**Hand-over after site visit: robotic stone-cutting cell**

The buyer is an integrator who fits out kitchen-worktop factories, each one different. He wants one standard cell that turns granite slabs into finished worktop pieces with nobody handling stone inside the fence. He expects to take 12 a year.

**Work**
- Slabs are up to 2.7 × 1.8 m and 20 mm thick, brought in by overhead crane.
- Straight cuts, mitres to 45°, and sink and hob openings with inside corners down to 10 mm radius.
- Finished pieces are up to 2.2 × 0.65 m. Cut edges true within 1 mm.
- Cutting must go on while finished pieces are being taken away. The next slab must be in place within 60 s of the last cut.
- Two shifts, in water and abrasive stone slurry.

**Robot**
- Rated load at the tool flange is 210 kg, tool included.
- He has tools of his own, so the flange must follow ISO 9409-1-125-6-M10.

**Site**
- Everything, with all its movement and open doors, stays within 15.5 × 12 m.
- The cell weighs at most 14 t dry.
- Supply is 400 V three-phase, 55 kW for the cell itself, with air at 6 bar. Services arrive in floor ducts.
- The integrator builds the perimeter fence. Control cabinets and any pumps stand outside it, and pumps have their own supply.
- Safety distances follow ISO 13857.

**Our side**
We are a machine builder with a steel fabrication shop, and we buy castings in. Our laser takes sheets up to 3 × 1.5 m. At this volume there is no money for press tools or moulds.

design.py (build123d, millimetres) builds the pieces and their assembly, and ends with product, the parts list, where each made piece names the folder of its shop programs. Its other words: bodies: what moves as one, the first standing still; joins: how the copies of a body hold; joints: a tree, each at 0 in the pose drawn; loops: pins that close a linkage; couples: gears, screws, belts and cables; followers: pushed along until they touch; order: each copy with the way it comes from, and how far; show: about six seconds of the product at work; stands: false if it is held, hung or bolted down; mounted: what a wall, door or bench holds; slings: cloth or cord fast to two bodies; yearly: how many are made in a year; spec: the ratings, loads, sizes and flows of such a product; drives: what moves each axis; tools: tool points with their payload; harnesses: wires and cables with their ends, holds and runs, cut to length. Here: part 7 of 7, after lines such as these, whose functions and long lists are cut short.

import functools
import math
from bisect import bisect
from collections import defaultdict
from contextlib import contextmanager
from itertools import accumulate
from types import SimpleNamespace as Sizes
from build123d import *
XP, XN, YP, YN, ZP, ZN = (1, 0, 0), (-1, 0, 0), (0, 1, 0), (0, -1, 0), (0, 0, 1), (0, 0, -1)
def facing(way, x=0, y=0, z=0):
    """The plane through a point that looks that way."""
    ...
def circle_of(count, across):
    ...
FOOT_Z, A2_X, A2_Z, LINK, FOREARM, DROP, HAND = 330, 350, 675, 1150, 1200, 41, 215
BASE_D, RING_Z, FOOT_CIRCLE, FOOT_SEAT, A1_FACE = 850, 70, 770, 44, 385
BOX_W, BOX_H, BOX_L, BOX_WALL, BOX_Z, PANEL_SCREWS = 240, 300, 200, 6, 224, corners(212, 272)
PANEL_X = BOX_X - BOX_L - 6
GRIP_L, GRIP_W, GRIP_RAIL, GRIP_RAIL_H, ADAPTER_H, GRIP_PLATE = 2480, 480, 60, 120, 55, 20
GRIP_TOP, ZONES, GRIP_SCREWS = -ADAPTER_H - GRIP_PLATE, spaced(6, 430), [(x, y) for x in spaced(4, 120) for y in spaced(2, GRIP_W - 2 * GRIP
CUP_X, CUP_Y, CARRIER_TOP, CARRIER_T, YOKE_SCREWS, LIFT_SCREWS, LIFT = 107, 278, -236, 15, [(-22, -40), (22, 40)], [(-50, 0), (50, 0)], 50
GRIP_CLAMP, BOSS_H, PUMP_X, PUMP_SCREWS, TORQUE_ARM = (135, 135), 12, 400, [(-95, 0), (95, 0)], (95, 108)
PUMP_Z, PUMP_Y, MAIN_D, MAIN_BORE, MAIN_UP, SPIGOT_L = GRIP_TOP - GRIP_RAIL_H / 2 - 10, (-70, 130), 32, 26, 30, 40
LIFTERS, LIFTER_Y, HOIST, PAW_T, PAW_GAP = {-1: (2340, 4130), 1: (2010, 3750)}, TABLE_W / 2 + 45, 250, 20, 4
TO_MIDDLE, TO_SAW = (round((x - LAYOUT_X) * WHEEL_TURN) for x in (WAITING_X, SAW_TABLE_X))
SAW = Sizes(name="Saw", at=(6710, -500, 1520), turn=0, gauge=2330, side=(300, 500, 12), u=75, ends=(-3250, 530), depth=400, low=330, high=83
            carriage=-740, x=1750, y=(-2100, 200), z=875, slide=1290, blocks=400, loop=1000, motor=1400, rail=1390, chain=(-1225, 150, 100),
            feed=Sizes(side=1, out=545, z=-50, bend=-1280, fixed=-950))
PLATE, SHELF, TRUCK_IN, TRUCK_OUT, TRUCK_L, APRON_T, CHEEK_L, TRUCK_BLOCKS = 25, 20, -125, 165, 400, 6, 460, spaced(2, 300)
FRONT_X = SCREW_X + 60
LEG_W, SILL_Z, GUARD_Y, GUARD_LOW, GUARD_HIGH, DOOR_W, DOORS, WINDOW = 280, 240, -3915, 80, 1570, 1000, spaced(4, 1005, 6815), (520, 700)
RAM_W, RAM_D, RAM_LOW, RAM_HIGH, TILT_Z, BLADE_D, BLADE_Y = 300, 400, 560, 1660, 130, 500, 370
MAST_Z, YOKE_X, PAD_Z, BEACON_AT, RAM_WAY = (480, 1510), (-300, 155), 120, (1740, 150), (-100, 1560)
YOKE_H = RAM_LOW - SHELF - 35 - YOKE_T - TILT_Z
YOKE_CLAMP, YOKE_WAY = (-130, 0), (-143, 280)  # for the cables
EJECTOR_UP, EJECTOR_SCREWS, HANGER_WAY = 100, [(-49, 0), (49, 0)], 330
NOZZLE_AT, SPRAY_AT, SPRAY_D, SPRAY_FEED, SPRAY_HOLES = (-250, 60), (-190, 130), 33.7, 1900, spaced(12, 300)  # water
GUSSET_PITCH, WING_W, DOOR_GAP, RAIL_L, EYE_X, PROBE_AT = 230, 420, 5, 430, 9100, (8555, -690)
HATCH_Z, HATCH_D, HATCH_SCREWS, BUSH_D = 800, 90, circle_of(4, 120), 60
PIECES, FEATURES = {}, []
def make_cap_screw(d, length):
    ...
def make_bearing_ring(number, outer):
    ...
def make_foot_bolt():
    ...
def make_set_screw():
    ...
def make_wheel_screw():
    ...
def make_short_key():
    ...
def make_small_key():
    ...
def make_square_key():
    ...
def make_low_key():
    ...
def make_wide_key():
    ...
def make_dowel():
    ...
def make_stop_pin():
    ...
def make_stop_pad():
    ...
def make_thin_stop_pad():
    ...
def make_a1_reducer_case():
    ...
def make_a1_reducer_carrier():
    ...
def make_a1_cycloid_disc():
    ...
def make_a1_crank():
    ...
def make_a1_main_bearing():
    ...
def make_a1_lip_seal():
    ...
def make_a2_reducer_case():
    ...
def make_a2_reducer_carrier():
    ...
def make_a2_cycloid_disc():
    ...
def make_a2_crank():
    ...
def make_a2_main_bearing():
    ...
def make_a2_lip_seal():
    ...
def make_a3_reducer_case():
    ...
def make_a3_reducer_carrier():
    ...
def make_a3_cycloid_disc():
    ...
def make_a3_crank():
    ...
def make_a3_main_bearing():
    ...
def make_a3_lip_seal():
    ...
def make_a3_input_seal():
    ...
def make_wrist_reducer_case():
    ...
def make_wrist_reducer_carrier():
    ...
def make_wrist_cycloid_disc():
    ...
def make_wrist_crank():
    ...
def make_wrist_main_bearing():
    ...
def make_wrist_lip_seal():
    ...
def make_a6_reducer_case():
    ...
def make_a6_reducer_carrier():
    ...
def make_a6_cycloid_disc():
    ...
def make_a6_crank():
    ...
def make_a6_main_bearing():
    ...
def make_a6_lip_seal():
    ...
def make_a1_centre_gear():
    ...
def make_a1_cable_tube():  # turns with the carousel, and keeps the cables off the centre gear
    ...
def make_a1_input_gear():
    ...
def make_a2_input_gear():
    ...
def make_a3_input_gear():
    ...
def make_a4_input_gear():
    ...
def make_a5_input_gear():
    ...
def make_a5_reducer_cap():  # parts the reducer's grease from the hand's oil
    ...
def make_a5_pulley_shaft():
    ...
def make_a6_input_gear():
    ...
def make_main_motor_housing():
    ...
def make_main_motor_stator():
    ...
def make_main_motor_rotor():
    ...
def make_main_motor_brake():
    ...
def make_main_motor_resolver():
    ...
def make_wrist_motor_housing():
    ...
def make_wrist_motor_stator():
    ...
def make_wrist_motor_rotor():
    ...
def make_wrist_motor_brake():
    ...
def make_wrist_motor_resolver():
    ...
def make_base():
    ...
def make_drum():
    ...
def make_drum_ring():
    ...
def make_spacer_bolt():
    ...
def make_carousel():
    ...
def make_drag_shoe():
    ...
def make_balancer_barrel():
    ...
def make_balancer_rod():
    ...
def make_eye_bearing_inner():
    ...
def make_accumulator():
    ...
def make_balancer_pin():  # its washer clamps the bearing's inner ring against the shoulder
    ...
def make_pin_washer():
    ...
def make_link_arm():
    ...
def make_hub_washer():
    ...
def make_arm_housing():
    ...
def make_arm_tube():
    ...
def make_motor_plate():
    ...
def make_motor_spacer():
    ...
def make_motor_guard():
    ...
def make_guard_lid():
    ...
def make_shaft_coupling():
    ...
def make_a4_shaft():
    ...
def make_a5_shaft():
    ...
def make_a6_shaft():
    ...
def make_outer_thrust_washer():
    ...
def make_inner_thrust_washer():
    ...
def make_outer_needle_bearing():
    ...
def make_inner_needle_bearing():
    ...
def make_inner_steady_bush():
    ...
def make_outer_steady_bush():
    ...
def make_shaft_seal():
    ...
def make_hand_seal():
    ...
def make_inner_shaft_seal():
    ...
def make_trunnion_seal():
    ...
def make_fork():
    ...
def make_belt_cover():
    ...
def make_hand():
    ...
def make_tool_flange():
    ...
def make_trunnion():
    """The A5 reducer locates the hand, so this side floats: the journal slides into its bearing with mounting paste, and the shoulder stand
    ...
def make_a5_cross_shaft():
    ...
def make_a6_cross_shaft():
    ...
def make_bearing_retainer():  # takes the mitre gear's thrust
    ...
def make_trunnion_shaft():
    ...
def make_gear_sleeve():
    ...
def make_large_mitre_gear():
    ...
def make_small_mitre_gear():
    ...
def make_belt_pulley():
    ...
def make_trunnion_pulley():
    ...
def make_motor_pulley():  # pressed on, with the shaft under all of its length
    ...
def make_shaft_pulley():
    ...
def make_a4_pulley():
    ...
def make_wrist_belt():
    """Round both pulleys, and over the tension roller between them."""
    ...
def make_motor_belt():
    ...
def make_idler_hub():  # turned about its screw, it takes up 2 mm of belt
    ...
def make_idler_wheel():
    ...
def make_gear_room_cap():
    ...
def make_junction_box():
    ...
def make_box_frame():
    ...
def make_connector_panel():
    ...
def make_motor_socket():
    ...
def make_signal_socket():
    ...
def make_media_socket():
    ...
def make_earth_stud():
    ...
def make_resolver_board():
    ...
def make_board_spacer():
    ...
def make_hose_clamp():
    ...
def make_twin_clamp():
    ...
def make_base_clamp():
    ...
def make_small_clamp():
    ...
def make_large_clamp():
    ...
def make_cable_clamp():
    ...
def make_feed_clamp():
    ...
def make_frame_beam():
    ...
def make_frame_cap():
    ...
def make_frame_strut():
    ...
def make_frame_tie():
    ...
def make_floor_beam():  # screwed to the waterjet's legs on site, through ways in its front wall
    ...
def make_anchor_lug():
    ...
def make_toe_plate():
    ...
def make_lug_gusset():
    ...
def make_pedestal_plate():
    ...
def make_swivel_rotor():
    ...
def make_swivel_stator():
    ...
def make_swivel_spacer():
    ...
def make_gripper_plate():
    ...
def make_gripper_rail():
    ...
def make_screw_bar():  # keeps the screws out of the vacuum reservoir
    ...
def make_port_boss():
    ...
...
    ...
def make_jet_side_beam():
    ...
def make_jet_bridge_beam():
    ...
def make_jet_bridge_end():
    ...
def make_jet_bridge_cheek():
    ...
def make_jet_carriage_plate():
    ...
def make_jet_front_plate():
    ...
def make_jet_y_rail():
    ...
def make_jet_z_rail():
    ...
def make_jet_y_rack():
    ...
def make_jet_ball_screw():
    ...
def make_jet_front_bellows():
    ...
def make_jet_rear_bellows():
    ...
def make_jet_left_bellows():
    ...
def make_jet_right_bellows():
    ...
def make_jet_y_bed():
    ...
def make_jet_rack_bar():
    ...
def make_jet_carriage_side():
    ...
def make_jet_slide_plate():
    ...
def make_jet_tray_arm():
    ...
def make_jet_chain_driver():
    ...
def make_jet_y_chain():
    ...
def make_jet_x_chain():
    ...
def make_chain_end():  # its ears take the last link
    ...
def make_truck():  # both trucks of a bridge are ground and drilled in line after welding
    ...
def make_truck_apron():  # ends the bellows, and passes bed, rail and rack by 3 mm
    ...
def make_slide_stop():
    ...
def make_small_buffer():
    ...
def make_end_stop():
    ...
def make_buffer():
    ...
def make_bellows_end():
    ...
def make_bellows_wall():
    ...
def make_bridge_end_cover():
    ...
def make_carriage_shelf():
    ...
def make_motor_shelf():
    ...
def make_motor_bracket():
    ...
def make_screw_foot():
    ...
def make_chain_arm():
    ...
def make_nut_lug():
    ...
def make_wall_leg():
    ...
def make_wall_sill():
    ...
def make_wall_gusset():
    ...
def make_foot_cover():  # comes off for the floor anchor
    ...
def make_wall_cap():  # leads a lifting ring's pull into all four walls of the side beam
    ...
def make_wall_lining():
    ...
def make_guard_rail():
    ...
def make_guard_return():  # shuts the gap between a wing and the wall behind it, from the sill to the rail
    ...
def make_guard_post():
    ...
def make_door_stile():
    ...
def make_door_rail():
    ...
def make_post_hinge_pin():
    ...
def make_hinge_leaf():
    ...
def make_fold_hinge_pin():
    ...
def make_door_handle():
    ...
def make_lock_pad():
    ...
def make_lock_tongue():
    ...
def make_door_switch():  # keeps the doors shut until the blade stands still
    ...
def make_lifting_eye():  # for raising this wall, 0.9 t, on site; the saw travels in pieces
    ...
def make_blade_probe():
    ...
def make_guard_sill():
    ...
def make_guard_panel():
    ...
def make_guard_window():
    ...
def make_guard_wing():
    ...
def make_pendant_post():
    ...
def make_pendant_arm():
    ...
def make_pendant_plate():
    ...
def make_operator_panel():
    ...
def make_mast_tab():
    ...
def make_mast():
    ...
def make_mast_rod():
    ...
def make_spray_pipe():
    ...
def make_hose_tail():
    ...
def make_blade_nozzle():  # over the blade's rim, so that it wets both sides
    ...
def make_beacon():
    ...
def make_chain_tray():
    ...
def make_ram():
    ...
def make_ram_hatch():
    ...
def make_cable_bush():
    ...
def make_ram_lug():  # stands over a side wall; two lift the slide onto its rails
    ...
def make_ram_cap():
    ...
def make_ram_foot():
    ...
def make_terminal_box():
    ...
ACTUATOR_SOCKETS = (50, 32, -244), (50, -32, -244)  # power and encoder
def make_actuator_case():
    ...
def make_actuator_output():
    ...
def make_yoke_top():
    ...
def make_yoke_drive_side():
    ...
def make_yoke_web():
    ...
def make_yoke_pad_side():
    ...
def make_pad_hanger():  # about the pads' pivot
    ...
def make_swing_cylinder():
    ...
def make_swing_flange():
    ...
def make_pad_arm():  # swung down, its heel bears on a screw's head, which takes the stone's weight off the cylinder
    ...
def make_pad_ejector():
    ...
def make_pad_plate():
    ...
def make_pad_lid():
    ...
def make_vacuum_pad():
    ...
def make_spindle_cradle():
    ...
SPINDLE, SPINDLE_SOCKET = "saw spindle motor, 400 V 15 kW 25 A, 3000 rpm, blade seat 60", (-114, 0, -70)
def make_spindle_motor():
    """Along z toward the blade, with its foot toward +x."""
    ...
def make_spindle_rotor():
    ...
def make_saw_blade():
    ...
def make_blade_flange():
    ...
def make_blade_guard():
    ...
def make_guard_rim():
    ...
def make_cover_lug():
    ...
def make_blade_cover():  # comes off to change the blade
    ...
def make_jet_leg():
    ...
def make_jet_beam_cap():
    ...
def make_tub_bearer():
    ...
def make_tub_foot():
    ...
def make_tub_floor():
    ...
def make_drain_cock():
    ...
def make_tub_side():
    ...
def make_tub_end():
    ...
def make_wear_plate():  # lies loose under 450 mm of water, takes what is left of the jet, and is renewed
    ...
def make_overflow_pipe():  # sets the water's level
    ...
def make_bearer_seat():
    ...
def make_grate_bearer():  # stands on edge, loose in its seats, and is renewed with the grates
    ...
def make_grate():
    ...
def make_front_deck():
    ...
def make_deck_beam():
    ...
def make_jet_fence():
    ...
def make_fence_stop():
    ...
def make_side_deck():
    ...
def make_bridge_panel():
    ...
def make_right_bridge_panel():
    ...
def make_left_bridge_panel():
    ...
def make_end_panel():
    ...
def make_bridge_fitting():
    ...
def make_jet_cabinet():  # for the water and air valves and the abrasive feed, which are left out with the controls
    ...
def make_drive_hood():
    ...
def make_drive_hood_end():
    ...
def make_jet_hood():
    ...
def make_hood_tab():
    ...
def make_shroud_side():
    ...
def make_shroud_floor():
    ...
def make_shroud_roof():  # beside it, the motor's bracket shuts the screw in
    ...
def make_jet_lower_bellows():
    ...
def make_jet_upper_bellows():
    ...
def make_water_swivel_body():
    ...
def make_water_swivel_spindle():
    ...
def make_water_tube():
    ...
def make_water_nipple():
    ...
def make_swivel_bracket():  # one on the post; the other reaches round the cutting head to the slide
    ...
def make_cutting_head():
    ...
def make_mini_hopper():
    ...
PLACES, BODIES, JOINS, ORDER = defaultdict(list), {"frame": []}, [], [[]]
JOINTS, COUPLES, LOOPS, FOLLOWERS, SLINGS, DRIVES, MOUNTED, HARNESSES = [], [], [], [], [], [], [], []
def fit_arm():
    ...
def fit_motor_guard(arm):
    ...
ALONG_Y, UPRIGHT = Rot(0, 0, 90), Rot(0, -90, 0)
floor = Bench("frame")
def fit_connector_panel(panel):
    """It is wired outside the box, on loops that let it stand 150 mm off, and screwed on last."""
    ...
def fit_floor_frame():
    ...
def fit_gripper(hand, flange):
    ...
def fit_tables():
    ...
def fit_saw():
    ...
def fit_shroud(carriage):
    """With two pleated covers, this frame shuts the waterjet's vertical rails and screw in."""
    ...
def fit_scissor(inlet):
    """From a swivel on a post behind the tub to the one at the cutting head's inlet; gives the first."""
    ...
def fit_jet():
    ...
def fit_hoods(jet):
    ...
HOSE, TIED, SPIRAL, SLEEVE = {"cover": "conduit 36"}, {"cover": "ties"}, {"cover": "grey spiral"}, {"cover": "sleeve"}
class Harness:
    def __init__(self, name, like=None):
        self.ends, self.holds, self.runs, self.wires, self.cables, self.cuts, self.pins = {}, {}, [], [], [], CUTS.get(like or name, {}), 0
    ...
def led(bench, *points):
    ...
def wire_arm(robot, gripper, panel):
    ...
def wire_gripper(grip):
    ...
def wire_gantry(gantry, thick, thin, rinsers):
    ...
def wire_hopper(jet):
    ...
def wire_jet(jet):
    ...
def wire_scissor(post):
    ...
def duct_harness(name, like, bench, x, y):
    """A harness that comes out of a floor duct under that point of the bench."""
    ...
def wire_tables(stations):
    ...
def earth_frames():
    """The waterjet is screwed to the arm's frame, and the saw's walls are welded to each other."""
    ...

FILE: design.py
def wire_saw(saw):
    harness = wire_gantry(saw, make_feed_clamp, make_large_clamp, [("Hose tail-1", (SPRAY_FEED, SPRAY_AT[0] + SPRAY_D / 2 + 24, SPRAY_AT[1]), YP)])
    ram_y = slide_y(SAW) - RAM_D / 2
    under, way = RAM_LOW - SHELF - TILT_Z, ram_y + RAM_WAY[0]
    harness.clamp("loop", saw.carriage.at(facing(XP, FRONT_X, front_y(SAW) + PLATE / 2, SAW.loop)).at(Rot(0, 0, 50)))
    harness.clamp("ram", saw.slide.at(facing(XP, RAM_W / 2, way, RAM_WAY[1] - 220)).at(ALONG_Y))
    harness.clamp("yoke", saw.yoke.at(facing(ZN, *YOKE_CLAMP, YOKE_H)))
    harness.lay_now()
    harness.end("spindle", saw.nose, "Spindle motor-1", "M40 4", SPINDLE_SOCKET, XN, exit=YN, fitted_in_place=True)
    harness.run("carriage", "loop", **TIED)
    harness.run("loop", "ram", led(saw.carriage, (330, way + 110, SAW.loop - 180)), **TIED)
    harness.servo("C", "box", "ram", saw.centre.at(facing(ZN, z=under)), "Actuator case-1", ACTUATOR_SOCKETS, ZN, 0.5, 6.9, 1.8, led(saw.slide, (RAM_W / 2, way, RAM_WAY[1]), (55, ram_y - 40, RAM_WAY[1] - 150)))
    harness.run("ram", "yoke", led(saw.slide, (RAM_W / 2, way, RAM_WAY[1]), (0, ram_y - 40, RAM_WAY[1] - 150), (0, ram_y, RAM_LOW + 250), (0, ram_y, TILT_Z + YOKE_H - 15)), **TIED)
    harness.servo("A", "box", "yoke", saw.yoke.at(facing(XN, YOKE_X[1])), "Actuator case-2", ACTUATOR_SOCKETS, ZN, 0.5, 6.9, 1.8, led(saw.yoke, (-215, -70, 300), (-130, -145, 300), (YOKE_X[1] + 10, *YOKE_WAY), (400, -140, 200)), exit=YN, fitted_in_place=True)
    harness.run("yoke", "spindle", led(saw.yoke, (-235, -90, 250), (-190, -240, 110), (-170, -170, -40)))
    harness.motor_cable("spindle", "box", "spindle", 4, 10, 17.1, 25)
    harness.end("water", saw.nose, "Blade nozzle-1", "fitting", (*NOZZLE_AT, BLADE_Y - 64), ZN)
    harness.run("yoke", "water", led(saw.yoke, (-240, 70, 220), (-250, 20, 70)))
    harness.cable("PU water hose 12x9", 12, "floor", "water")
    for port, by, x in (("ejector", "M8 4", 15), ("air", "fitting", -15)):
        harness.end(port, saw.pivot, "Pad ejector-1", by, (x, EJECTOR_UP + 28, -16), YP, fitted_in_place=True)
        harness.run("yoke", port, led(saw.yoke, (-225, 70, 280)), led(saw.pivot, (x / 3, HANGER_WAY, SHELF + 20), (x, HANGER_WAY - 40, -16)))
    harness.cable("PU air hose 6x4", 6, "floor", "air")
    harness.cable("4x0.25 robot cable", 4.5, "box", "ejector", amps=0.3)
    swing, vacuum = Harness("Swing hoses"), Harness("Pad hose")
    swing.end("valve", saw.pivot, "Pad ejector-1", "mould", (40, EJECTOR_UP, -30), XP)
    swing.end("cylinder", saw.pivot, "Swing cylinder-1", "mould", (55, 0, -60), XP)
    swing.run("valve", "cylinder")
    for _ in range(2):
        swing.cable("PU hose 6x4", 6, "valve", "cylinder")
    vacuum.end("ejector", saw.pivot, "Pad ejector-1", "fitting", (-60, EJECTOR_UP - 18, -30), XN)
    vacuum.end("pads", saw.port, "Hose fitting-1", "fitting", (0, 0, 18), ZP)
    vacuum.run("ejector", "pads")
    vacuum.cable("PU hose 8x6", 8, "ejector", "pads")
    saw.flank.put(make_ram_hatch, Pos(0, HATCH_Z), travel=50)
    saw.flank.screws(6, 16, facing(ZP, 0, HATCH_Z, 3), HATCH_SCREWS)

    for door in saw.doors:
        lock = duct_harness(f"{door.hand.title()} door lock", "Door lock", door.lock, 0, 190)
        lock.end("switch", door.lock, door.switch, "M12 8", (0, 40, 25), YP)
        lock.run("floor", "switch")
        lock.cable("8x0.25 cable", 6, "floor", "switch", amps=0.5)
    column = floor.at(Pos(*PROBE_AT))
    probe = duct_harness("Blade probe", None, column, 0, 160)
    probe.end("switch", column, "Blade probe-1", "M12 4", (0, 32, 150), YP)
    probe.run("floor", "switch")
    probe.cable("4x0.25 cable", 4.5, "floor", "switch", amps=0.1)

    harness.end("beacon", saw.bridge, "Beacon-1", "lead", (BEACON_AT[0] - 30, BEACON_AT[1], SAW.high + 6), XN)
    harness.run("chain", "beacon")
    harness.cable("4x0.25 chain cable", 4.8, "box", "beacon", amps=0.2)

    panel, (x, y, z) = Harness("Operator panel"), saw.pendant.point(0, 0, 0)
    leg = (SAW.at[0] - SAW.gauge - SAW.u - SAW.side[0] / 2, SAW.at[1] + SAW.ends[0] + 60)
    panel.end("panel", saw.pendant, "Operator panel-1", "M17 12", (0, 62, -80), YP)
    panel.hold("post", floor, (x - 44, GUARD_Y + 80, z + 200), ZP, by="glue", on="Pendant post-1")  # both holds are screwed saddle clips
    panel.hold("leg", floor, (leg[0] + 6, leg[1], 700), ZP, by="glue", on="Wall leg-1")
    panel.end("cabinet", floor, None, "open", (leg[0] - 60, leg[1] - 150, 0), ZP)  # on through a floor duct
    round_wall = [(x - 170, GUARD_Y + 90, z + 300), (leg[0] - 50, leg[1] - 90, 1420), (leg[0] - 40, leg[1], 950)]
    for start, end, way in (("panel", "post", []), ("post", "leg", round_wall), ("leg", "cabinet", [(leg[0] - 30, leg[1] - 90, 520)])):
        panel.run(start, end, led(floor, *way), cover="conduit 21")
    panel.cable("12x0.5 screened cable", 10, "panel", "cabinet", amps=2)


fit_floor_frame()
wire_tables(fit_tables())
wire_saw(fit_saw())
jet = fit_jet()
wire_hopper(jet)
fit_shroud(jet.carriage)
wire_jet(jet)
wire_scissor(fit_scissor(jet.inlet))
fit_hoods(jet)
earth_frames()
with floor.group("arm", travel=2500):
    robot = fit_arm()
    gripper = fit_gripper(robot.hand, robot.flange)
    connectors = robot.foot.at(Plane((PANEL_X, 0, BOX_Z), x_dir=YN, z_dir=XN))
    wire_arm(robot, gripper, connectors)
    fit_connector_panel(connectors)
    wire_gripper(gripper)
    fit_motor_guard(robot.arm)
for x, y in circle_of(8, FOOT_CIRCLE):
    robot.foot.put(make_foot_bolt, Pos(x, y, FOOT_SEAT))
    robot.foot.by_way_of((ZP, 110), ((x, y, 0), 500))

if __name__ == "__main__":
    assembly = Compound(children=[
        *[place * make_frame_beam() for place in PLACES["Frame beam"]],  # Frame beam
        *[place * make_frame_strut() for place in PLACES["Frame strut"]],  # Frame strut
        *[place * make_frame_cap() for place in PLACES["Frame cap"]],  # Frame cap
        *[place * make_anchor_lug() for place in PLACES["Anchor lug"]],  # Anchor lug
        *[place * make_lug_gusset() for place in PLACES["Lug gusset"]],  # Lug gusset
        *[place * make_foot_bolt() for place in PLACES["Foot bolt"]],  # Foot bolt
        *[place * make_frame_tie() for place in PLACES["Frame tie"]],  # Frame tie
        *[place * make_pedestal_plate() for place in PLACES["Pedestal plate"]],  # Pedestal plate
        *[place * make_post_foot() for place in PLACES["Post foot"]],  # Post foot
        *[place * make_table_leg() for place in PLACES["Table leg"]],  # Table leg
        *[place * make_roller_rail() for place in PLACES["Roller rail"]],  # Roller rail
        *[place * make_roller_cross_tube() for place in PLACES["Roller cross tube"]],  # Roller cross tube
        *[place * make_pallet_switch() for place in PLACES["Pallet switch"]],  # Pallet switch
        *[place * make_drive_hanger() for place in PLACES["Drive hanger"]],  # Drive hanger
        *[place * make_roller_axle() for place in PLACES["Roller axle"]],  # Roller axle
        *[place * make_roller_tube() for place in PLACES["Roller tube"]],  # Roller tube
        *[place * make_roller_wheel() for place in PLACES["Roller wheel"]],  # Roller wheel
        *[place * make_wheel_screw() for place in PLACES["Wheel screw"]],  # Wheel screw
        *[place * make_cap_screw(10, 20) for place in PLACES["Screw M10x20"]],  # Screw M10x20
        *[place * make_servo_case() for place in PLACES["Servo case"]],  # Servo case
        *[place * make_servo_output() for place in PLACES["Servo output"]],  # Servo output
        *[place * make_drive_sprocket() for place in PLACES["Drive sprocket"]],  # Drive sprocket
        *[place * make_set_screw() for place in PLACES["Set screw"]],  # Set screw
        *[place * make_drive_chain() for place in PLACES["Drive chain"]],  # Drive chain
        *[place * make_roller_chain() for place in PLACES["Roller chain"]],  # Roller chain
        *[place * make_stop_shelf() for place in PLACES["Stop shelf"]],  # Stop shelf
        *[place * make_end_stop() for place in PLACES["End stop"]],  # End stop
        *[place * make_buffer() for place in PLACES["Buffer"]],  # Buffer
        *[place * make_table_post() for place in PLACES["Table post"]],  # Table post
        *[place * make_post_cap() for place in PLACES["Post cap"]],  # Post cap
        *[place * make_post_stub() for place in PLACES["Post stub"]],  # Post stub
        *[place * make_post_arm() for place in PLACES["Post arm"]],  # Post arm
        *[place * make_column_case() for place in PLACES["Column case"]],  # Column case
        *[place * make_column_ram() for place in PLACES["Column ram"]],  # Column ram
        *[place * make_cap_screw(8, 20) for place in PLACES["Screw M8x20"]],  # Screw M8x20
        *[place * make_lifting_paw() for place in PLACES["Lifting paw"]],  # Lifting paw
        *[place * make_cap_screw(10, 40) for place in PLACES["Screw M10x40"]],  # Screw M10x40
        *[place * make_layout_rail() for place in PLACES["Layout rail"]],  # Layout rail
        *[place * make_table_joist() for place in PLACES["Table joist"]],  # Table joist
        *[place * make_pallet_runner() for place in PLACES["Pallet runner"]],  # Pallet runner
        *[place * make_pallet_lug() for place in PLACES["Pallet lug"]],  # Pallet lug
        *[place * make_pallet_dog() for place in PLACES["Pallet dog"]],  # Pallet dog
        *[place * make_layout_deck() for place in PLACES["Layout deck"]],  # Layout deck
        *[place * make_layout_mat() for place in PLACES["Layout mat"]],  # Layout mat
        *[place * make_saw_table_rail() for place in PLACES["Saw table rail"]],  # Saw table rail
        *[place * make_saw_table_deck() for place in PLACES["Saw table deck"]],  # Saw table deck
        *[place * make_saw_table_mat() for place in PLACES["Saw table mat"]],  # Saw table mat
        *[place * make_index_cylinder() for place in PLACES["Index cylinder"]],  # Index cylinder
        *[place * make_index_pin() for place in PLACES["Index pin"]],  # Index pin
        *[place * make_long_stone() for place in PLACES["Long stone"]],  # Long stone
        *[place * make_short_stone() for place in PLACES["Short stone"]],  # Short stone
        *[place * make_middle_stone() for place in PLACES["Middle stone"]],  # Middle stone
        *[place * make_wall_leg() for place in PLACES["Wall leg"]],  # Wall leg
        *[place * make_wall_sill() for place in PLACES["Wall sill"]],  # Wall sill
        *[place * make_wall_gusset() for place in PLACES["Wall gusset"]],  # Wall gusset
        *[place * make_foot_cover() for place in PLACES["Foot cover"]],  # Foot cover
        *[place * make_toe_plate() for place in PLACES["Toe plate"]],  # Toe plate
        *[place * make_saw_side_beam() for place in PLACES["Saw side beam"]],  # Saw side beam
        *[place * make_wall_cap() for place in PLACES["Wall cap"]],  # Wall cap
        *[place * make_wall_lining() for place in PLACES["Wall lining"]],  # Wall lining
        *[place * make_guard_sill() for place in PLACES["Guard sill"]],  # Guard sill
        *[place * make_guard_post() for place in PLACES["Guard post"]],  # Guard post
        *[place * make_guard_rail() for place in PLACES["Guard rail"]],  # Guard rail
        *[place * make_guard_wing() for place in PLACES["Guard wing"]],  # Guard wing
        *[place * make_guard_return() for place in PLACES["Guard return"]],  # Guard return
        *[place * make_lock_pad() for place in PLACES["Lock pad"]],  # Lock pad
        *[place * make_door_switch() for place in PLACES["Door switch"]],  # Door switch
        *[place * make_cap_screw(6, 16) for place in PLACES["Screw M6x16"]],  # Screw M6x16
        *[place * make_guard_panel() for place in PLACES["Guard panel"]],  # Guard panel
        *[place * make_door_stile() for place in PLACES["Door stile"]],  # Door stile
        *[place * make_door_rail() for place in PLACES["Door rail"]],  # Door rail
        *[place * make_guard_window() for place in PLACES["Guard window"]],  # Guard window
        *[place * make_fold_hinge_pin() for place in PLACES["Fold hinge pin"]],  # Fold hinge pin
        *[place * make_lock_tongue() for place in PLACES["Lock tongue"]],  # Lock tongue
        *[place * make_door_handle() for place in PLACES["Door handle"]],  # Door handle
        *[place * make_hinge_leaf() for place in PLACES["Hinge leaf"]],  # Hinge leaf
        *[place * make_post_hinge_pin() for place in PLACES["Post hinge pin"]],  # Post hinge pin
        *[place * make_lifting_eye() for place in PLACES["Lifting eye"]],  # Lifting eye
        *[place * make_blade_probe() for place in PLACES["Blade probe"]],  # Blade probe
        *[place * make_pendant_post() for place in PLACES["Pendant post"]],  # Pendant post
        *[place * make_pendant_arm() for place in PLACES["Pendant arm"]],  # Pendant arm
        *[place * make_pendant_plate() for place in PLACES["Pendant plate"]],  # Pendant plate
        *[place * make_operator_panel() for place in PLACES["Operator panel"]],  # Operator panel
        *[place * make_saw_y_bed() for place in PLACES["Saw Y bed"]],  # Saw Y bed
        *[place * make_saw_rack_bar() for place in PLACES["Saw rack bar"]],  # Saw rack bar
        *[place * make_bellows_end() for place in PLACES["Bellows end"]],  # Bellows end
        *[place * make_saw_y_rail() for place in PLACES["Saw Y rail"]],  # Saw Y rail
        *[place * make_guide_block() for place in PLACES["Guide block"]],  # Guide block
        *[place * make_cap_screw(8, 30) for place in PLACES["Screw M8x30"]],  # Screw M8x30
        *[place * make_saw_y_rack() for place in PLACES["Saw Y rack"]],  # Saw Y rack
        *[place * make_saw_bridge_beam() for place in PLACES["Saw bridge beam"]],  # Saw bridge beam
        *[place * make_saw_bridge_cheek() for place in PLACES["Saw bridge cheek"]],  # Saw bridge cheek
        *[place * make_truck() for place in PLACES["Truck"]],  # Truck
        *[place * make_saw_bridge_end() for place in PLACES["Saw bridge end"]],  # Saw bridge end
        *[place * make_truck_apron() for place in PLACES["Truck apron"]],  # Truck apron
        *[place * make_x_bed() for place in PLACES["X bed"]],  # X bed
        *[place * make_saw_chain_driver() for place in PLACES["Saw chain driver"]],  # Saw chain driver
        *[place * make_mast() for place in PLACES["Mast"]],  # Mast
        *[place * make_mast_tab() for place in PLACES["Mast tab"]],  # Mast tab
        *[place * make_mast_rod() for place in PLACES["Mast rod"]],  # Mast rod
        *[place * make_spray_pipe() for place in PLACES["Spray pipe"]],  # Spray pipe
        *[place * make_hose_tail() for place in PLACES["Hose tail"]],  # Hose tail
        *[place * make_bellows_wall() for place in PLACES["Bellows wall"]],  # Bellows wall
        *[place * make_bridge_end_cover() for place in PLACES["Bridge end cover"]],  # Bridge end cover
        *[place * make_rack_pinion() for place in PLACES["Rack pinion"]],  # Rack pinion
        *[place * make_mesh_eccentric() for place in PLACES["Mesh eccentric"]],  # Mesh eccentric
        *[place * make_saw_front_bellows() for place in PLACES["Saw front bellows"]],  # Saw front bellows
        *[place * make_saw_rear_bellows() for place in PLACES["Saw rear bellows"]],  # Saw rear bellows
        *[place * make_saw_tray_arm() for place in PLACES["Saw tray arm"]],  # Saw tray arm
        *[place * make_chain_tray() for place in PLACES["Chain tray"]],  # Chain tray
        *[place * make_saw_y_chain() for place in PLACES["Saw Y chain"]],  # Saw Y chain
        *[place * make_chain_end() for place in PLACES["Chain end"]],  # Chain end
        *[place * make_terminal_box() for place in PLACES["Terminal box"]],  # Terminal box
        *[place * make_x_rail() for place in PLACES["X rail"]],  # X rail
        *[place * make_x_rack() for place in PLACES["X rack"]],  # X rack
        *[place * make_saw_x_chain() for place in PLACES["Saw X chain"]],  # Saw X chain
        *[place * make_saw_carriage_plate() for place in PLACES["Saw carriage plate"]],  # Saw carriage plate
        *[place * make_carriage_shelf() for place in PLACES["Carriage shelf"]],  # Carriage shelf
        *[place * make_saw_carriage_side() for place in PLACES["Saw carriage side"]],  # Saw carriage side
        *[place * make_motor_shelf() for place in PLACES["Motor shelf"]],  # Motor shelf
        *[place * make_saw_left_bellows() for place in PLACES["Saw left bellows"]],  # Saw left bellows
        *[place * make_saw_right_bellows() for place in PLACES["Saw right bellows"]],  # Saw right bellows
        *[place * make_saw_front_plate() for place in PLACES["Saw front plate"]],  # Saw front plate
        *[place * make_motor_bracket() for place in PLACES["Motor bracket"]],  # Motor bracket
        *[place * make_screw_foot() for place in PLACES["Screw foot"]],  # Screw foot
        *[place * make_chain_arm() for place in PLACES["Chain arm"]],  # Chain arm
        *[place * make_slide_stop() for place in PLACES["Slide stop"]],  # Slide stop
        *[place * make_small_buffer() for place in PLACES["Small buffer"]],  # Small buffer
        *[place * make_saw_z_rail() for place in PLACES["Saw Z rail"]],  # Saw Z rail
        *[place * make_saw_slide_plate() for place in PLACES["Saw slide plate"]],  # Saw slide plate
        *[place * make_nut_lug() for place in PLACES["Nut lug"]],  # Nut lug
        *[place * make_ram() for place in PLACES["Ram"]],  # Ram
        *[place * make_ram_cap() for place in PLACES["Ram cap"]],  # Ram cap
        *[place * make_ram_lug() for place in PLACES["Ram lug"]],  # Ram lug
        *[place * make_ram_foot() for place in PLACES["Ram foot"]],  # Ram foot
        *[place * make_bearing_ring(3205, True) for place in PLACES["Bearing 3205 outer"]],  # Bearing 3205 outer
        *[place * make_bearing_ring(3205, False) for place in PLACES["Bearing 3205 inner"]],  # Bearing 3205 inner
        *[place * make_ball_nut() for place in PLACES["Ball nut"]],  # Ball nut
        *[place * make_saw_ball_screw() for place in PLACES["Saw ball screw"]],  # Saw ball screw
        *[place * make_beacon() for place in PLACES["Beacon"]],  # Beacon
        *[place * make_cable_bush() for place in PLACES["Cable bush"]],  # Cable bush
        *[place * make_actuator_case() for place in PLACES["Actuator case"]],  # Actuator case
        *[place * make_actuator_output() for place in PLACES["Actuator output"]],  # Actuator output
        *[place * make_yoke_top() for place in PLACES["Yoke top"]],  # Yoke top
        *[place * make_yoke_web() for place in PLACES["Yoke web"]],  # Yoke web
        *[place * make_yoke_pad_side() for place in PLACES["Yoke pad side"]],  # Yoke pad side
        *[place * make_yoke_drive_side() for place in PLACES["Yoke drive side"]],  # Yoke drive side
        *[place * make_pad_hanger() for place in PLACES["Pad hanger"]],  # Pad hanger
        *[place * make_swing_cylinder() for place in PLACES["Swing cylinder"]],  # Swing cylinder
        *[place * make_swing_flange() for place in PLACES["Swing flange"]],  # Swing flange
        *[place * make_pad_ejector() for place in PLACES["Pad ejector"]],  # Pad ejector
        *[place * make_pad_plate() for place in PLACES["Pad plate"]],  # Pad plate
        *[place * make_pad_arm() for place in PLACES["Pad arm"]],  # Pad arm
        *[place * make_pad_lid() for place in PLACES["Pad lid"]],  # Pad lid
        *[place * make_vacuum_pad() for place in PLACES["Vacuum pad"]],  # Vacuum pad
        *[place * make_hose_fitting() for place in PLACES["Hose fitting"]],  # Hose fitting
        *[place * make_spindle_cradle() for place in PLACES["Spindle cradle"]],  # Spindle cradle
        *[place * make_spindle_motor() for place in PLACES["Spindle motor"]],  # Spindle motor
        *[place * make_spindle_rotor() for place in PLACES["Spindle rotor"]],  # Spindle rotor
        *[place * make_blade_guard() for place in PLACES["Blade guard"]],  # Blade guard
        *[place * make_guard_rim() for place in PLACES["Guard rim"]],  # Guard rim
        *[place * make_cover_lug() for place in PLACES["Cover lug"]],  # Cover lug
        *[place * make_blade_nozzle() for place in PLACES["Blade nozzle"]],  # Blade nozzle
        *[place * make_saw_blade() for place in PLACES["Saw blade"]],  # Saw blade
        *[place * make_blade_flange() for place in PLACES["Blade flange"]],  # Blade flange
        *[place * make_blade_cover() for place in PLACES["Blade cover"]],  # Blade cover
        *[place * make_feed_clamp() for place in PLACES["Feed clamp"]],  # Feed clamp
        *[place * make_large_clamp() for place in PLACES["Large clamp"]],  # Large clamp
        *[place * make_cable_clamp() for place in PLACES["Cable clamp"]],  # Cable clamp
        *[place * make_ram_hatch() for place in PLACES["Ram hatch"]],  # Ram hatch
        *[place * make_tub_foot() for place in PLACES["Tub foot"]],  # Tub foot
        *[place * make_tub_bearer() for place in PLACES["Tub bearer"]],  # Tub bearer
        *[place * make_tub_floor() for place in PLACES["Tub floor"]],  # Tub floor
        *[place * make_drain_cock() for place in PLACES["Drain cock"]],  # Drain cock
        *[place * make_overflow_pipe() for place in PLACES["Overflow pipe"]],  # Overflow pipe
        *[place * make_tub_side() for place in PLACES["Tub side"]],  # Tub side
        *[place * make_tub_end() for place in PLACES["Tub end"]],  # Tub end
        *[place * make_wear_plate() for place in PLACES["Wear plate"]],  # Wear plate
        *[place * make_bearer_seat() for place in PLACES["Bearer seat"]],  # Bearer seat
        *[place * make_grate_bearer() for place in PLACES["Grate bearer"]],  # Grate bearer
        *[place * make_jet_leg() for place in PLACES["Jet leg"]],  # Jet leg
        *[place * make_jet_side_beam() for place in PLACES["Jet side beam"]],  # Jet side beam
        *[place * make_jet_beam_cap() for place in PLACES["Jet beam cap"]],  # Jet beam cap
        *[place * make_floor_beam() for place in PLACES["Floor beam"]],  # Floor beam
        *[place * make_side_deck() for place in PLACES["Side deck"]],  # Side deck
        *[place * make_front_deck() for place in PLACES["Front deck"]],  # Front deck
        *[place * make_deck_beam() for place in PLACES["Deck beam"]],  # Deck beam
        *[place * make_grate() for place in PLACES["Grate"]],  # Grate
        *[place * make_jet_fence() for place in PLACES["Jet fence"]],  # Jet fence
        *[place * make_fence_stop() for place in PLACES["Fence stop"]],  # Fence stop
        *[place * make_jet_cabinet() for place in PLACES["Jet cabinet"]],  # Jet cabinet
        *[place * make_jet_y_bed() for place in PLACES["Jet Y bed"]],  # Jet Y bed
        *[place * make_jet_rack_bar() for place in PLACES["Jet rack bar"]],  # Jet rack bar
        *[place * make_jet_y_rail() for place in PLACES["Jet Y rail"]],  # Jet Y rail
        *[place * make_jet_y_rack() for place in PLACES["Jet Y rack"]],  # Jet Y rack
        *[place * make_jet_bridge_beam() for place in PLACES["Jet bridge beam"]],  # Jet bridge beam
        *[place * make_jet_bridge_cheek() for place in PLACES["Jet bridge cheek"]],  # Jet bridge cheek
        *[place * make_jet_bridge_end() for place in PLACES["Jet bridge end"]],  # Jet bridge end
        *[place * make_jet_chain_driver() for place in PLACES["Jet chain driver"]],  # Jet chain driver
        *[place * make_right_bridge_panel() for place in PLACES["Right bridge panel"]],  # Right bridge panel
        *[place * make_bridge_panel() for place in PLACES["Bridge panel"]],  # Bridge panel

        *[place * make_left_bridge_panel() for place in PLACES["Left bridge panel"]],  # Left bridge panel
        *[place * make_end_panel() for place in PLACES["End panel"]],  # End panel
        *[place * make_bridge_fitting() for place in PLACES["Bridge fitting"]],  # Bridge fitting
        *[place * make_jet_front_bellows() for place in PLACES["Jet front bellows"]],  # Jet front bellows
        *[place * make_jet_rear_bellows() for place in PLACES["Jet rear bellows"]],  # Jet rear bellows
        *[place * make_jet_tray_arm() for place in PLACES["Jet tray arm"]],  # Jet tray arm
        *[place * make_jet_y_chain() for place in PLACES["Jet Y chain"]],  # Jet Y chain
        *[place * make_jet_x_chain() for place in PLACES["Jet X chain"]],  # Jet X chain
        *[place * make_jet_carriage_plate() for place in PLACES["Jet carriage plate"]],  # Jet carriage plate
        *[place * make_jet_carriage_side() for place in PLACES["Jet carriage side"]],  # Jet carriage side
        *[place * make_jet_left_bellows() for place in PLACES["Jet left bellows"]],  # Jet left bellows
        *[place * make_jet_right_bellows() for place in PLACES["Jet right bellows"]],  # Jet right bellows
        *[place * make_jet_front_plate() for place in PLACES["Jet front plate"]],  # Jet front plate
        *[place * make_jet_z_rail() for place in PLACES["Jet Z rail"]],  # Jet Z rail
        *[place * make_jet_slide_plate() for place in PLACES["Jet slide plate"]],  # Jet slide plate
        *[place * make_jet_ball_screw() for place in PLACES["Jet ball screw"]],  # Jet ball screw
        *[place * make_cutting_head() for place in PLACES["Cutting head"]],  # Cutting head
        *[place * make_shroud_floor() for place in PLACES["Shroud floor"]],  # Shroud floor
        *[place * make_shroud_side() for place in PLACES["Shroud side"]],  # Shroud side
        *[place * make_shroud_roof() for place in PLACES["Shroud roof"]],  # Shroud roof
        *[place * make_jet_lower_bellows() for place in PLACES["Jet lower bellows"]],  # Jet lower bellows
        *[place * make_jet_upper_bellows() for place in PLACES["Jet upper bellows"]],  # Jet upper bellows
        *[place * make_water_swivel_body() for place in PLACES["Water swivel body"]],  # Water swivel body
        *[place * make_water_swivel_spindle() for place in PLACES["Water swivel spindle"]],  # Water swivel spindle
        *[place * make_water_tube() for place in PLACES["Water tube"]],  # Water tube
        *[place * make_water_nipple() for place in PLACES["Water nipple"]],  # Water nipple
        *[place * make_swivel_bracket() for place in PLACES["Swivel bracket"]],  # Swivel bracket
        *[place * make_mini_hopper() for place in PLACES["Mini hopper"]],  # Mini hopper
        *[place * make_drive_hood() for place in PLACES["Drive hood"]],  # Drive hood
        *[place * make_drive_hood_end() for place in PLACES["Drive hood end"]],  # Drive hood end
        *[place * make_jet_hood() for place in PLACES["Jet hood"]],  # Jet hood
        *[place * make_hood_tab() for place in PLACES["Hood tab"]],  # Hood tab
        *[place * make_earth_stud() for place in PLACES["Earth stud"]],  # Earth stud
        *[place * make_base() for place in PLACES["Base"]],  # Base
        *[place * make_a1_reducer_case() for place in PLACES["A1 reducer case"]],  # A1 reducer case
        *[place * make_a1_main_bearing() for place in PLACES["A1 main bearing"]],  # A1 main bearing
        *[place * make_a1_lip_seal() for place in PLACES["A1 lip seal"]],  # A1 lip seal
        *[place * make_a1_reducer_carrier() for place in PLACES["A1 reducer carrier"]],  # A1 reducer carrier
        *[place * make_a1_cycloid_disc() for place in PLACES["A1 cycloid disc"]],  # A1 cycloid disc
        *[place * make_a1_crank() for place in PLACES["A1 crank"]],  # A1 crank
        *[place * make_a1_cable_tube() for place in PLACES["A1 cable tube"]],  # A1 cable tube
        *[place * make_a1_centre_gear() for place in PLACES["A1 centre gear"]],  # A1 centre gear
        *[place * make_a1_input_gear() for place in PLACES["A1 input gear"]],  # A1 input gear
        *[place * make_cap_screw(16, 60) for place in PLACES["Screw M16x60"]],  # Screw M16x60
        *[place * make_stop_pin() for place in PLACES["Stop pin"]],  # Stop pin
        *[place * make_spacer_bolt() for place in PLACES["Spacer bolt"]],  # Spacer bolt
        *[place * make_drum() for place in PLACES["Drum"]],  # Drum
        *[place * make_drum_ring() for place in PLACES["Drum ring"]],  # Drum ring
        *[place * make_junction_box() for place in PLACES["Junction box"]],  # Junction box
        *[place * make_box_frame() for place in PLACES["Box frame"]],  # Box frame
        *[place * make_drag_shoe() for place in PLACES["Drag shoe"]],  # Drag shoe
        *[place * make_carousel() for place in PLACES["Carousel"]],  # Carousel
        *[place * make_thin_stop_pad() for place in PLACES["Thin stop pad"]],  # Thin stop pad
        *[place * make_main_motor_housing() for place in PLACES["Main motor housing"]],  # Main motor housing
        *[place * make_main_motor_stator() for place in PLACES["Main motor stator"]],  # Main motor stator
        *[place * make_main_motor_brake() for place in PLACES["Main motor brake"]],  # Main motor brake
        *[place * make_main_motor_resolver() for place in PLACES["Main motor resolver"]],  # Main motor resolver
        *[place * make_main_motor_rotor() for place in PLACES["Main motor rotor"]],  # Main motor rotor
        *[place * make_cap_screw(12, 30) for place in PLACES["Screw M12x30"]],  # Screw M12x30
        *[place * make_a2_reducer_case() for place in PLACES["A2 reducer case"]],  # A2 reducer case
        *[place * make_a2_main_bearing() for place in PLACES["A2 main bearing"]],  # A2 main bearing
        *[place * make_a2_lip_seal() for place in PLACES["A2 lip seal"]],  # A2 lip seal
        *[place * make_a2_reducer_carrier() for place in PLACES["A2 reducer carrier"]],  # A2 reducer carrier
        *[place * make_a2_cycloid_disc() for place in PLACES["A2 cycloid disc"]],  # A2 cycloid disc
        *[place * make_a2_crank() for place in PLACES["A2 crank"]],  # A2 crank
        *[place * make_a2_input_gear() for place in PLACES["A2 input gear"]],  # A2 input gear
        *[place * make_cap_screw(16, 50) for place in PLACES["Screw M16x50"]],  # Screw M16x50
        *[place * make_link_arm() for place in PLACES["Link arm"]],  # Link arm
        *[place * make_hub_washer() for place in PLACES["Hub washer"]],  # Hub washer
        *[place * make_stop_pad() for place in PLACES["Stop pad"]],  # Stop pad
        *[place * make_balancer_pin() for place in PLACES["Balancer pin"]],  # Balancer pin
        *[place * make_pin_washer() for place in PLACES["Pin washer"]],  # Pin washer
        *[place * make_balancer_barrel() for place in PLACES["Balancer barrel"]],  # Balancer barrel
        *[place * make_balancer_rod() for place in PLACES["Balancer rod"]],  # Balancer rod
        *[place * make_eye_bearing_inner() for place in PLACES["Eye bearing inner"]],  # Eye bearing inner
        *[place * make_accumulator() for place in PLACES["Accumulator"]],  # Accumulator
        *[place * make_arm_housing() for place in PLACES["Arm housing"]],  # Arm housing
        *[place * make_a3_reducer_case() for place in PLACES["A3 reducer case"]],  # A3 reducer case
        *[place * make_a3_main_bearing() for place in PLACES["A3 main bearing"]],  # A3 main bearing
        *[place * make_a3_lip_seal() for place in PLACES["A3 lip seal"]],  # A3 lip seal
        *[place * make_a3_reducer_carrier() for place in PLACES["A3 reducer carrier"]],  # A3 reducer carrier
        *[place * make_a3_cycloid_disc() for place in PLACES["A3 cycloid disc"]],  # A3 cycloid disc
        *[place * make_a3_crank() for place in PLACES["A3 crank"]],  # A3 crank
        *[place * make_a3_input_seal() for place in PLACES["A3 input seal"]],  # A3 input seal
        *[place * make_a3_input_gear() for place in PLACES["A3 input gear"]],  # A3 input gear
        *[place * make_cap_screw(12, 40) for place in PLACES["Screw M12x40"]],  # Screw M12x40
        *[place * make_arm_tube() for place in PLACES["Arm tube"]],  # Arm tube
        *[place * make_cap_screw(10, 50) for place in PLACES["Screw M10x50"]],  # Screw M10x50
        *[place * make_wrist_reducer_case() for place in PLACES["Wrist reducer case"]],  # Wrist reducer case
        *[place * make_wrist_main_bearing() for place in PLACES["Wrist main bearing"]],  # Wrist main bearing
        *[place * make_wrist_lip_seal() for place in PLACES["Wrist lip seal"]],  # Wrist lip seal
        *[place * make_wrist_reducer_carrier() for place in PLACES["Wrist reducer carrier"]],  # Wrist reducer carrier
        *[place * make_wrist_cycloid_disc() for place in PLACES["Wrist cycloid disc"]],  # Wrist cycloid disc
        *[place * make_wrist_crank() for place in PLACES["Wrist crank"]],  # Wrist crank
        *[place * make_a4_input_gear() for place in PLACES["A4 input gear"]],  # A4 input gear
        *[place * make_fork() for place in PLACES["Fork"]],  # Fork
        *[place * make_shaft_seal() for place in PLACES["Shaft seal"]],  # Shaft seal
        *[place * make_inner_shaft_seal() for place in PLACES["Inner shaft seal"]],  # Inner shaft seal
        *[place * make_hand_seal() for place in PLACES["Hand seal"]],  # Hand seal
        *[place * make_trunnion_seal() for place in PLACES["Trunnion seal"]],  # Trunnion seal
        *[place * make_a5_reducer_cap() for place in PLACES["A5 reducer cap"]],  # A5 reducer cap
        *[place * make_bearing_ring(6005, True) for place in PLACES["Bearing 6005 outer"]],  # Bearing 6005 outer
        *[place * make_bearing_ring(6005, False) for place in PLACES["Bearing 6005 inner"]],  # Bearing 6005 inner
        *[place * make_a4_shaft() for place in PLACES["A4 shaft"]],  # A4 shaft
        *[place * make_outer_steady_bush() for place in PLACES["Outer steady bush"]],  # Outer steady bush
        *[place * make_outer_needle_bearing() for place in PLACES["Outer needle bearing"]],  # Outer needle bearing
        *[place * make_bearing_ring(6008, True) for place in PLACES["Bearing 6008 outer"]],  # Bearing 6008 outer
        *[place * make_bearing_ring(6008, False) for place in PLACES["Bearing 6008 inner"]],  # Bearing 6008 inner
        *[place * make_wide_key() for place in PLACES["Wide key"]],  # Wide key
        *[place * make_a4_pulley() for place in PLACES["A4 pulley"]],  # A4 pulley
        *[place * make_a5_shaft() for place in PLACES["A5 shaft"]],  # A5 shaft
        *[place * make_inner_steady_bush() for place in PLACES["Inner steady bush"]],  # Inner steady bush
        *[place * make_inner_needle_bearing() for place in PLACES["Inner needle bearing"]],  # Inner needle bearing
        *[place * make_low_key() for place in PLACES["Low key"]],  # Low key
        *[place * make_shaft_pulley() for place in PLACES["Shaft pulley"]],  # Shaft pulley
        *[place * make_outer_thrust_washer() for place in PLACES["Outer thrust washer"]],  # Outer thrust washer
        *[place * make_a6_shaft() for place in PLACES["A6 shaft"]],  # A6 shaft
        *[place * make_small_key() for place in PLACES["Small key"]],  # Small key
        *[place * make_shaft_coupling() for place in PLACES["Shaft coupling"]],  # Shaft coupling
        *[place * make_inner_thrust_washer() for place in PLACES["Inner thrust washer"]],  # Inner thrust washer
        *[place * make_short_key() for place in PLACES["Short key"]],  # Short key
        *[place * make_motor_belt() for place in PLACES["Motor belt"]],  # Motor belt
        *[place * make_motor_plate() for place in PLACES["Motor plate"]],  # Motor plate
        *[place * make_wrist_motor_housing() for place in PLACES["Wrist motor housing"]],  # Wrist motor housing
        *[place * make_wrist_motor_stator() for place in PLACES["Wrist motor stator"]],  # Wrist motor stator
        *[place * make_wrist_motor_brake() for place in PLACES["Wrist motor brake"]],  # Wrist motor brake
        *[place * make_wrist_motor_resolver() for place in PLACES["Wrist motor resolver"]],  # Wrist motor resolver
        *[place * make_wrist_motor_rotor() for place in PLACES["Wrist motor rotor"]],  # Wrist motor rotor
        *[place * make_motor_pulley() for place in PLACES["Motor pulley"]],  # Motor pulley
        *[place * make_motor_spacer() for place in PLACES["Motor spacer"]],  # Motor spacer
        *[place * make_cap_screw(8, 120) for place in PLACES["Screw M8x120"]],  # Screw M8x120
        *[place * make_large_mitre_gear() for place in PLACES["Large mitre gear"]],  # Large mitre gear
        *[place * make_a5_cross_shaft() for place in PLACES["A5 cross shaft"]],  # A5 cross shaft
        *[place * make_square_key() for place in PLACES["Square key"]],  # Square key
        *[place * make_bearing_retainer() for place in PLACES["Bearing retainer"]],  # Bearing retainer
        *[place * make_cap_screw(4, 10) for place in PLACES["Screw M4x10"]],  # Screw M4x10
        *[place * make_small_mitre_gear() for place in PLACES["Small mitre gear"]],  # Small mitre gear
        *[place * make_a6_cross_shaft() for place in PLACES["A6 cross shaft"]],  # A6 cross shaft
        *[place * make_gear_room_cap() for place in PLACES["Gear room cap"]],  # Gear room cap
        *[place * make_hand() for place in PLACES["Hand"]],  # Hand
        *[place * make_bearing_ring(6010, True) for place in PLACES["Bearing 6010 outer"]],  # Bearing 6010 outer
        *[place * make_bearing_ring(6010, False) for place in PLACES["Bearing 6010 inner"]],  # Bearing 6010 inner
        *[place * make_bearing_ring(6001, True) for place in PLACES["Bearing 6001 outer"]],  # Bearing 6001 outer
        *[place * make_bearing_ring(6001, False) for place in PLACES["Bearing 6001 inner"]],  # Bearing 6001 inner
        *[place * make_a6_reducer_case() for place in PLACES["A6 reducer case"]],  # A6 reducer case
        *[place * make_a6_main_bearing() for place in PLACES["A6 main bearing"]],  # A6 main bearing
        *[place * make_a6_lip_seal() for place in PLACES["A6 lip seal"]],  # A6 lip seal
        *[place * make_a6_reducer_carrier() for place in PLACES["A6 reducer carrier"]],  # A6 reducer carrier
        *[place * make_a6_cycloid_disc() for place in PLACES["A6 cycloid disc"]],  # A6 cycloid disc
        *[place * make_a6_crank() for place in PLACES["A6 crank"]],  # A6 crank
        *[place * make_a6_input_gear() for place in PLACES["A6 input gear"]],  # A6 input gear
        *[place * make_cap_screw(6, 25) for place in PLACES["Screw M6x25"]],  # Screw M6x25
        *[place * make_a5_input_gear() for place in PLACES["A5 input gear"]],  # A5 input gear
        *[place * make_a5_pulley_shaft() for place in PLACES["A5 pulley shaft"]],  # A5 pulley shaft
        *[place * make_trunnion() for place in PLACES["Trunnion"]],  # Trunnion
        *[place * make_trunnion_shaft() for place in PLACES["Trunnion shaft"]],  # Trunnion shaft
        *[place * make_gear_sleeve() for place in PLACES["Gear sleeve"]],  # Gear sleeve
        *[place * make_belt_pulley() for place in PLACES["Belt pulley"]],  # Belt pulley
        *[place * make_wrist_belt() for place in PLACES["Wrist belt"]],  # Wrist belt
        *[place * make_idler_hub() for place in PLACES["Idler hub"]],  # Idler hub
        *[place * make_idler_wheel() for place in PLACES["Idler wheel"]],  # Idler wheel
        *[place * make_belt_cover() for place in PLACES["Belt cover"]],  # Belt cover
        *[place * make_trunnion_pulley() for place in PLACES["Trunnion pulley"]],  # Trunnion pulley
        *[place * make_tool_flange() for place in PLACES["Tool flange"]],  # Tool flange
        *[place * make_dowel() for place in PLACES["Dowel"]],  # Dowel
        *[place * make_swivel_spacer() for place in PLACES["Swivel spacer"]],  # Swivel spacer
        *[place * make_swivel_rotor() for place in PLACES["Swivel rotor"]],  # Swivel rotor
        *[place * make_swivel_stator() for place in PLACES["Swivel stator"]],  # Swivel stator
        *[place * make_gripper_plate() for place in PLACES["Gripper plate"]],  # Gripper plate
        *[place * make_cap_screw(10, 90) for place in PLACES["Screw M10x90"]],  # Screw M10x90
        *[place * make_gripper_rail() for place in PLACES["Gripper rail"]],  # Gripper rail
        *[place * make_gripper_web() for place in PLACES["Gripper web"]],  # Gripper web
        *[place * make_pump_shelf() for place in PLACES["Pump shelf"]],  # Pump shelf
        *[place * make_valve_rail() for place in PLACES["Valve rail"]],  # Valve rail
        *[place * make_vacuum_spigot() for place in PLACES["Vacuum spigot"]],  # Vacuum spigot
        *[place * make_vacuum_hose() for place in PLACES["Vacuum hose"]],  # Vacuum hose
        *[place * make_gripper_end() for place in PLACES["Gripper end"]],  # Gripper end
        *[place * make_screw_bar() for place in PLACES["Screw bar"]],  # Screw bar
        *[place * make_port_boss() for place in PLACES["Port boss"]],  # Port boss
        *[place * make_vacuum_pump() for place in PLACES["Vacuum pump"]],  # Vacuum pump
        *[place * make_zone_valve() for place in PLACES["Zone valve"]],  # Zone valve
        *[place * make_lift_cylinder() for place in PLACES["Lift cylinder"]],  # Lift cylinder
        *[place * make_lift_yoke() for place in PLACES["Lift yoke"]],  # Lift yoke
        *[place * make_carrier_lid() for place in PLACES["Carrier lid"]],  # Carrier lid
        *[place * make_cup_carrier() for place in PLACES["Cup carrier"]],  # Cup carrier
        *[place * make_suction_cup() for place in PLACES["Suction cup"]],  # Suction cup
        *[place * make_connector_panel() for place in PLACES["Connector panel"]],  # Connector panel
        *[place * make_board_spacer() for place in PLACES["Board spacer"]],  # Board spacer
        *[place * make_resolver_board() for place in PLACES["Resolver board"]],  # Resolver board
        *[place * make_cap_screw(3, 8) for place in PLACES["Screw M3x8"]],  # Screw M3x8
        *[place * make_motor_socket() for place in PLACES["Motor socket"]],  # Motor socket
        *[place * make_signal_socket() for place in PLACES["Signal socket"]],  # Signal socket
        *[place * make_media_socket() for place in PLACES["Media socket"]],  # Media socket
        *[place * make_base_clamp() for place in PLACES["Base clamp"]],  # Base clamp
        *[place * make_twin_clamp() for place in PLACES["Twin clamp"]],  # Twin clamp
        *[place * make_hose_clamp() for place in PLACES["Hose clamp"]],  # Hose clamp
        *[place * make_small_clamp() for place in PLACES["Small clamp"]],  # Small clamp
        *[place * make_motor_guard() for place in PLACES["Motor guard"]],  # Motor guard
        *[place * make_guard_lid() for place in PLACES["Guard lid"]],  # Guard lid
    ])

# Supplies. The control cabinet, with its drivers, fuses and contactors, stands apart; the stop button and the door switches open the drives' contactors.
#   400 V, 3 x 18 A and 3 x 7 A rms  servo drivers A1 to A6 > socket X30 > "Arm drives" > plugs M1 to M6; three times that for 2 s
#   24 V, 6 x 1 A                    brake outputs of those drivers, in the same cables
#   24 V, 0.2 A, and RS-485          socket X31 > "Resolver data" > resolver board (switched down to 12 V and 5 V) > J1 to J6 > plugs R1 to R6
#   24 V, 1 A, bus, and 6 bar air    socket X71 > "Arm media" > swivel > "Gripper feed" > vacuum pump > "Valve feed" and "Valve link" > zone valves > lifts and cups
#   400 V, 8 x 4 A and 2 x 1.8 A     feed and head drivers, with brakes > terminal boxes > "Saw drives", "Jet drives"; each encoder has a cable of its own
#   400 V, 25 A                      spindle inverter > terminal box > "Saw drives"
#   400 V, 3 x 4 A                   roller drivers, with brakes, encoders and pallet switches > floor duct > "Layout rollers", "Middle rollers", "Saw rollers"
#   24 V, 4 x 10 A                   hoist controller, which keeps the four columns level > floor duct > "Hoist" 1, 3 and 4, "Crossing hoist"
#   24 V, 0.5 A, and 6 bar air       floor duct > "Index"; "Saw drives" > pad ejector > "Swing hoses" and "Pad hose"
#   24 V, 3.5 A                      "Operator panel" with its stop button, both door locks, "Blade probe", and the beacon ("Saw drives")
#   earth                            a core in each motor cable; studs in the junction box, on the saw and on the waterjet
#   water, 4 bar, 25 l/min           floor duct > "Saw drives" > blade nozzle and spray pipe; floor duct > "Jet drives" > rinsing arms
#   water, 4000 bar                  a floor duct of its own > "Water riser" > scissor > cutting head
#   abrasive and air                 floor duct > "Jet drives" > the cutting head's valve; garnet is blown to the mini hopper > metering valve > "Abrasive tube"
# The high-pressure pump, the solenoid valves and the cell's safety fence stand apart too.
PUMP_INLET = gripper.point(PUMP_X, PUMP_Y[0], PUMP_Z + MAIN_UP)
LIFTS_DOWN, LIFTS_UP = ({f"lift {k}": stroke for k in range(1, len(ZONES) + 1)} for stroke in (LIFT, 0))
HOISTS_UP, HOISTS_DOWN = ({f"hoist {k}": stroke for k in range(1, 5)} for stroke in (HOIST, 0))

product = {
    "name": "Robotic stone cutting cell",
    "yearly": 12,
    "pieces": {name: PIECES[name] for name in PLACES},
    "bodies": BODIES, "joins": JOINS, "joints": JOINTS, "couples": COUPLES, "loops": LOOPS, "followers": FOLLOWERS, "slings": SLINGS, "drives": DRIVES, "order": ORDER[0],
    "stands": False, "mounted": MOUNTED,
    "harnesses": HARNESSES,
    # The arm's rated load, of which the gripper takes half
    "tools": [{"on": "Tool flange-1", "at": robot.flange.point(HAND, 0, 0), "payload_kg": 210}],
    "spec": {"grams": 10870000, "volts": 400, "watts": 55000, "mates": [["Tool flange-1", "PCD 125"]], "flows": [
        {"of": "air", "bar": 0.6, "in": gripper.point(ZONES[0], -GRIP_W / 2 - 6, GRIP_TOP - GRIP_RAIL_H / 2), "out": PUMP_INLET, "bore": 5},
        {"of": "air", "bar": 0.6, "in": gripper.point(PUMP_X, (GRIP_RAIL - GRIP_W) / 2, PUMP_Z + MAIN_UP), "out": PUMP_INLET, "bore": 25},
        {"of": "air", "bar": 0.6, "in": gripper.point(ZONES[0] - CUP_X, CUP_Y, CARRIER_TOP - 30), "out": gripper.point(ZONES[0] + CUP_X, -CUP_Y, CARRIER_TOP + 24), "bore": 3},
    ]},  # the flows are 0.6 bar below the air's pressure
    # The arm serves the waterjet while the saw cuts; then the pallets change places, and the sawn pieces come to the arm.
    "show": [
        {"move": {**LIFTS_DOWN, "A2": 0.6, "A5": -0.6, "saw Y": -900, "saw X": -700, "saw Z": -600, "jet Y": 1100, "jet X": 900, "jet Z": -195}, "seconds": 0.7},
        {"move": {**LIFTS_UP, "A2": -24, "A3": -4, "A5": 28, "saw Z": -795, "saw blade": 540, "jet Y": 2000, "jet X": 1600}, "seconds": 0.8},
        {"move": {"A1": 90, "A2": 0, "A3": -52, "A4": 35, "A5": 12, "A6": -30, "saw X": 700, "saw blade": 1440, "jet X": 0, "jet Y": 0, "jet Z": 0}, "seconds": 1},
        {"move": {"A1": 190, "A3": -28, "A4": 0, "A5": 28, "A6": 10, "saw X": 2100, "saw blade": 2520, "layout drive": TO_MIDDLE, "middle drive": TO_MIDDLE}, "seconds": 1.1},
        {"move": {**HOISTS_UP, "A3": -9.25, "A5": 9.25, "saw Z": -400, "index": 40}, "seconds": 0.6},
        {"move": {**LIFTS_DOWN, "saw X": 1200, "saw C": 90, "saw A": 45, "saw drive": -TO_SAW, "middle drive": TO_MIDDLE - TO_SAW}, "seconds": 1.2},
        {"move": {**HOISTS_DOWN, **LIFTS_UP, "A3": -34, "A5": 34, "saw A": 0}, "seconds": 0.5},
        {"move": {"A1": 0, "A6": 0, "saw C": 0, "saw pads": 90, "layout drive": TO_SAW, "middle drive": 0}, "seconds": 1.2},
    ],
}
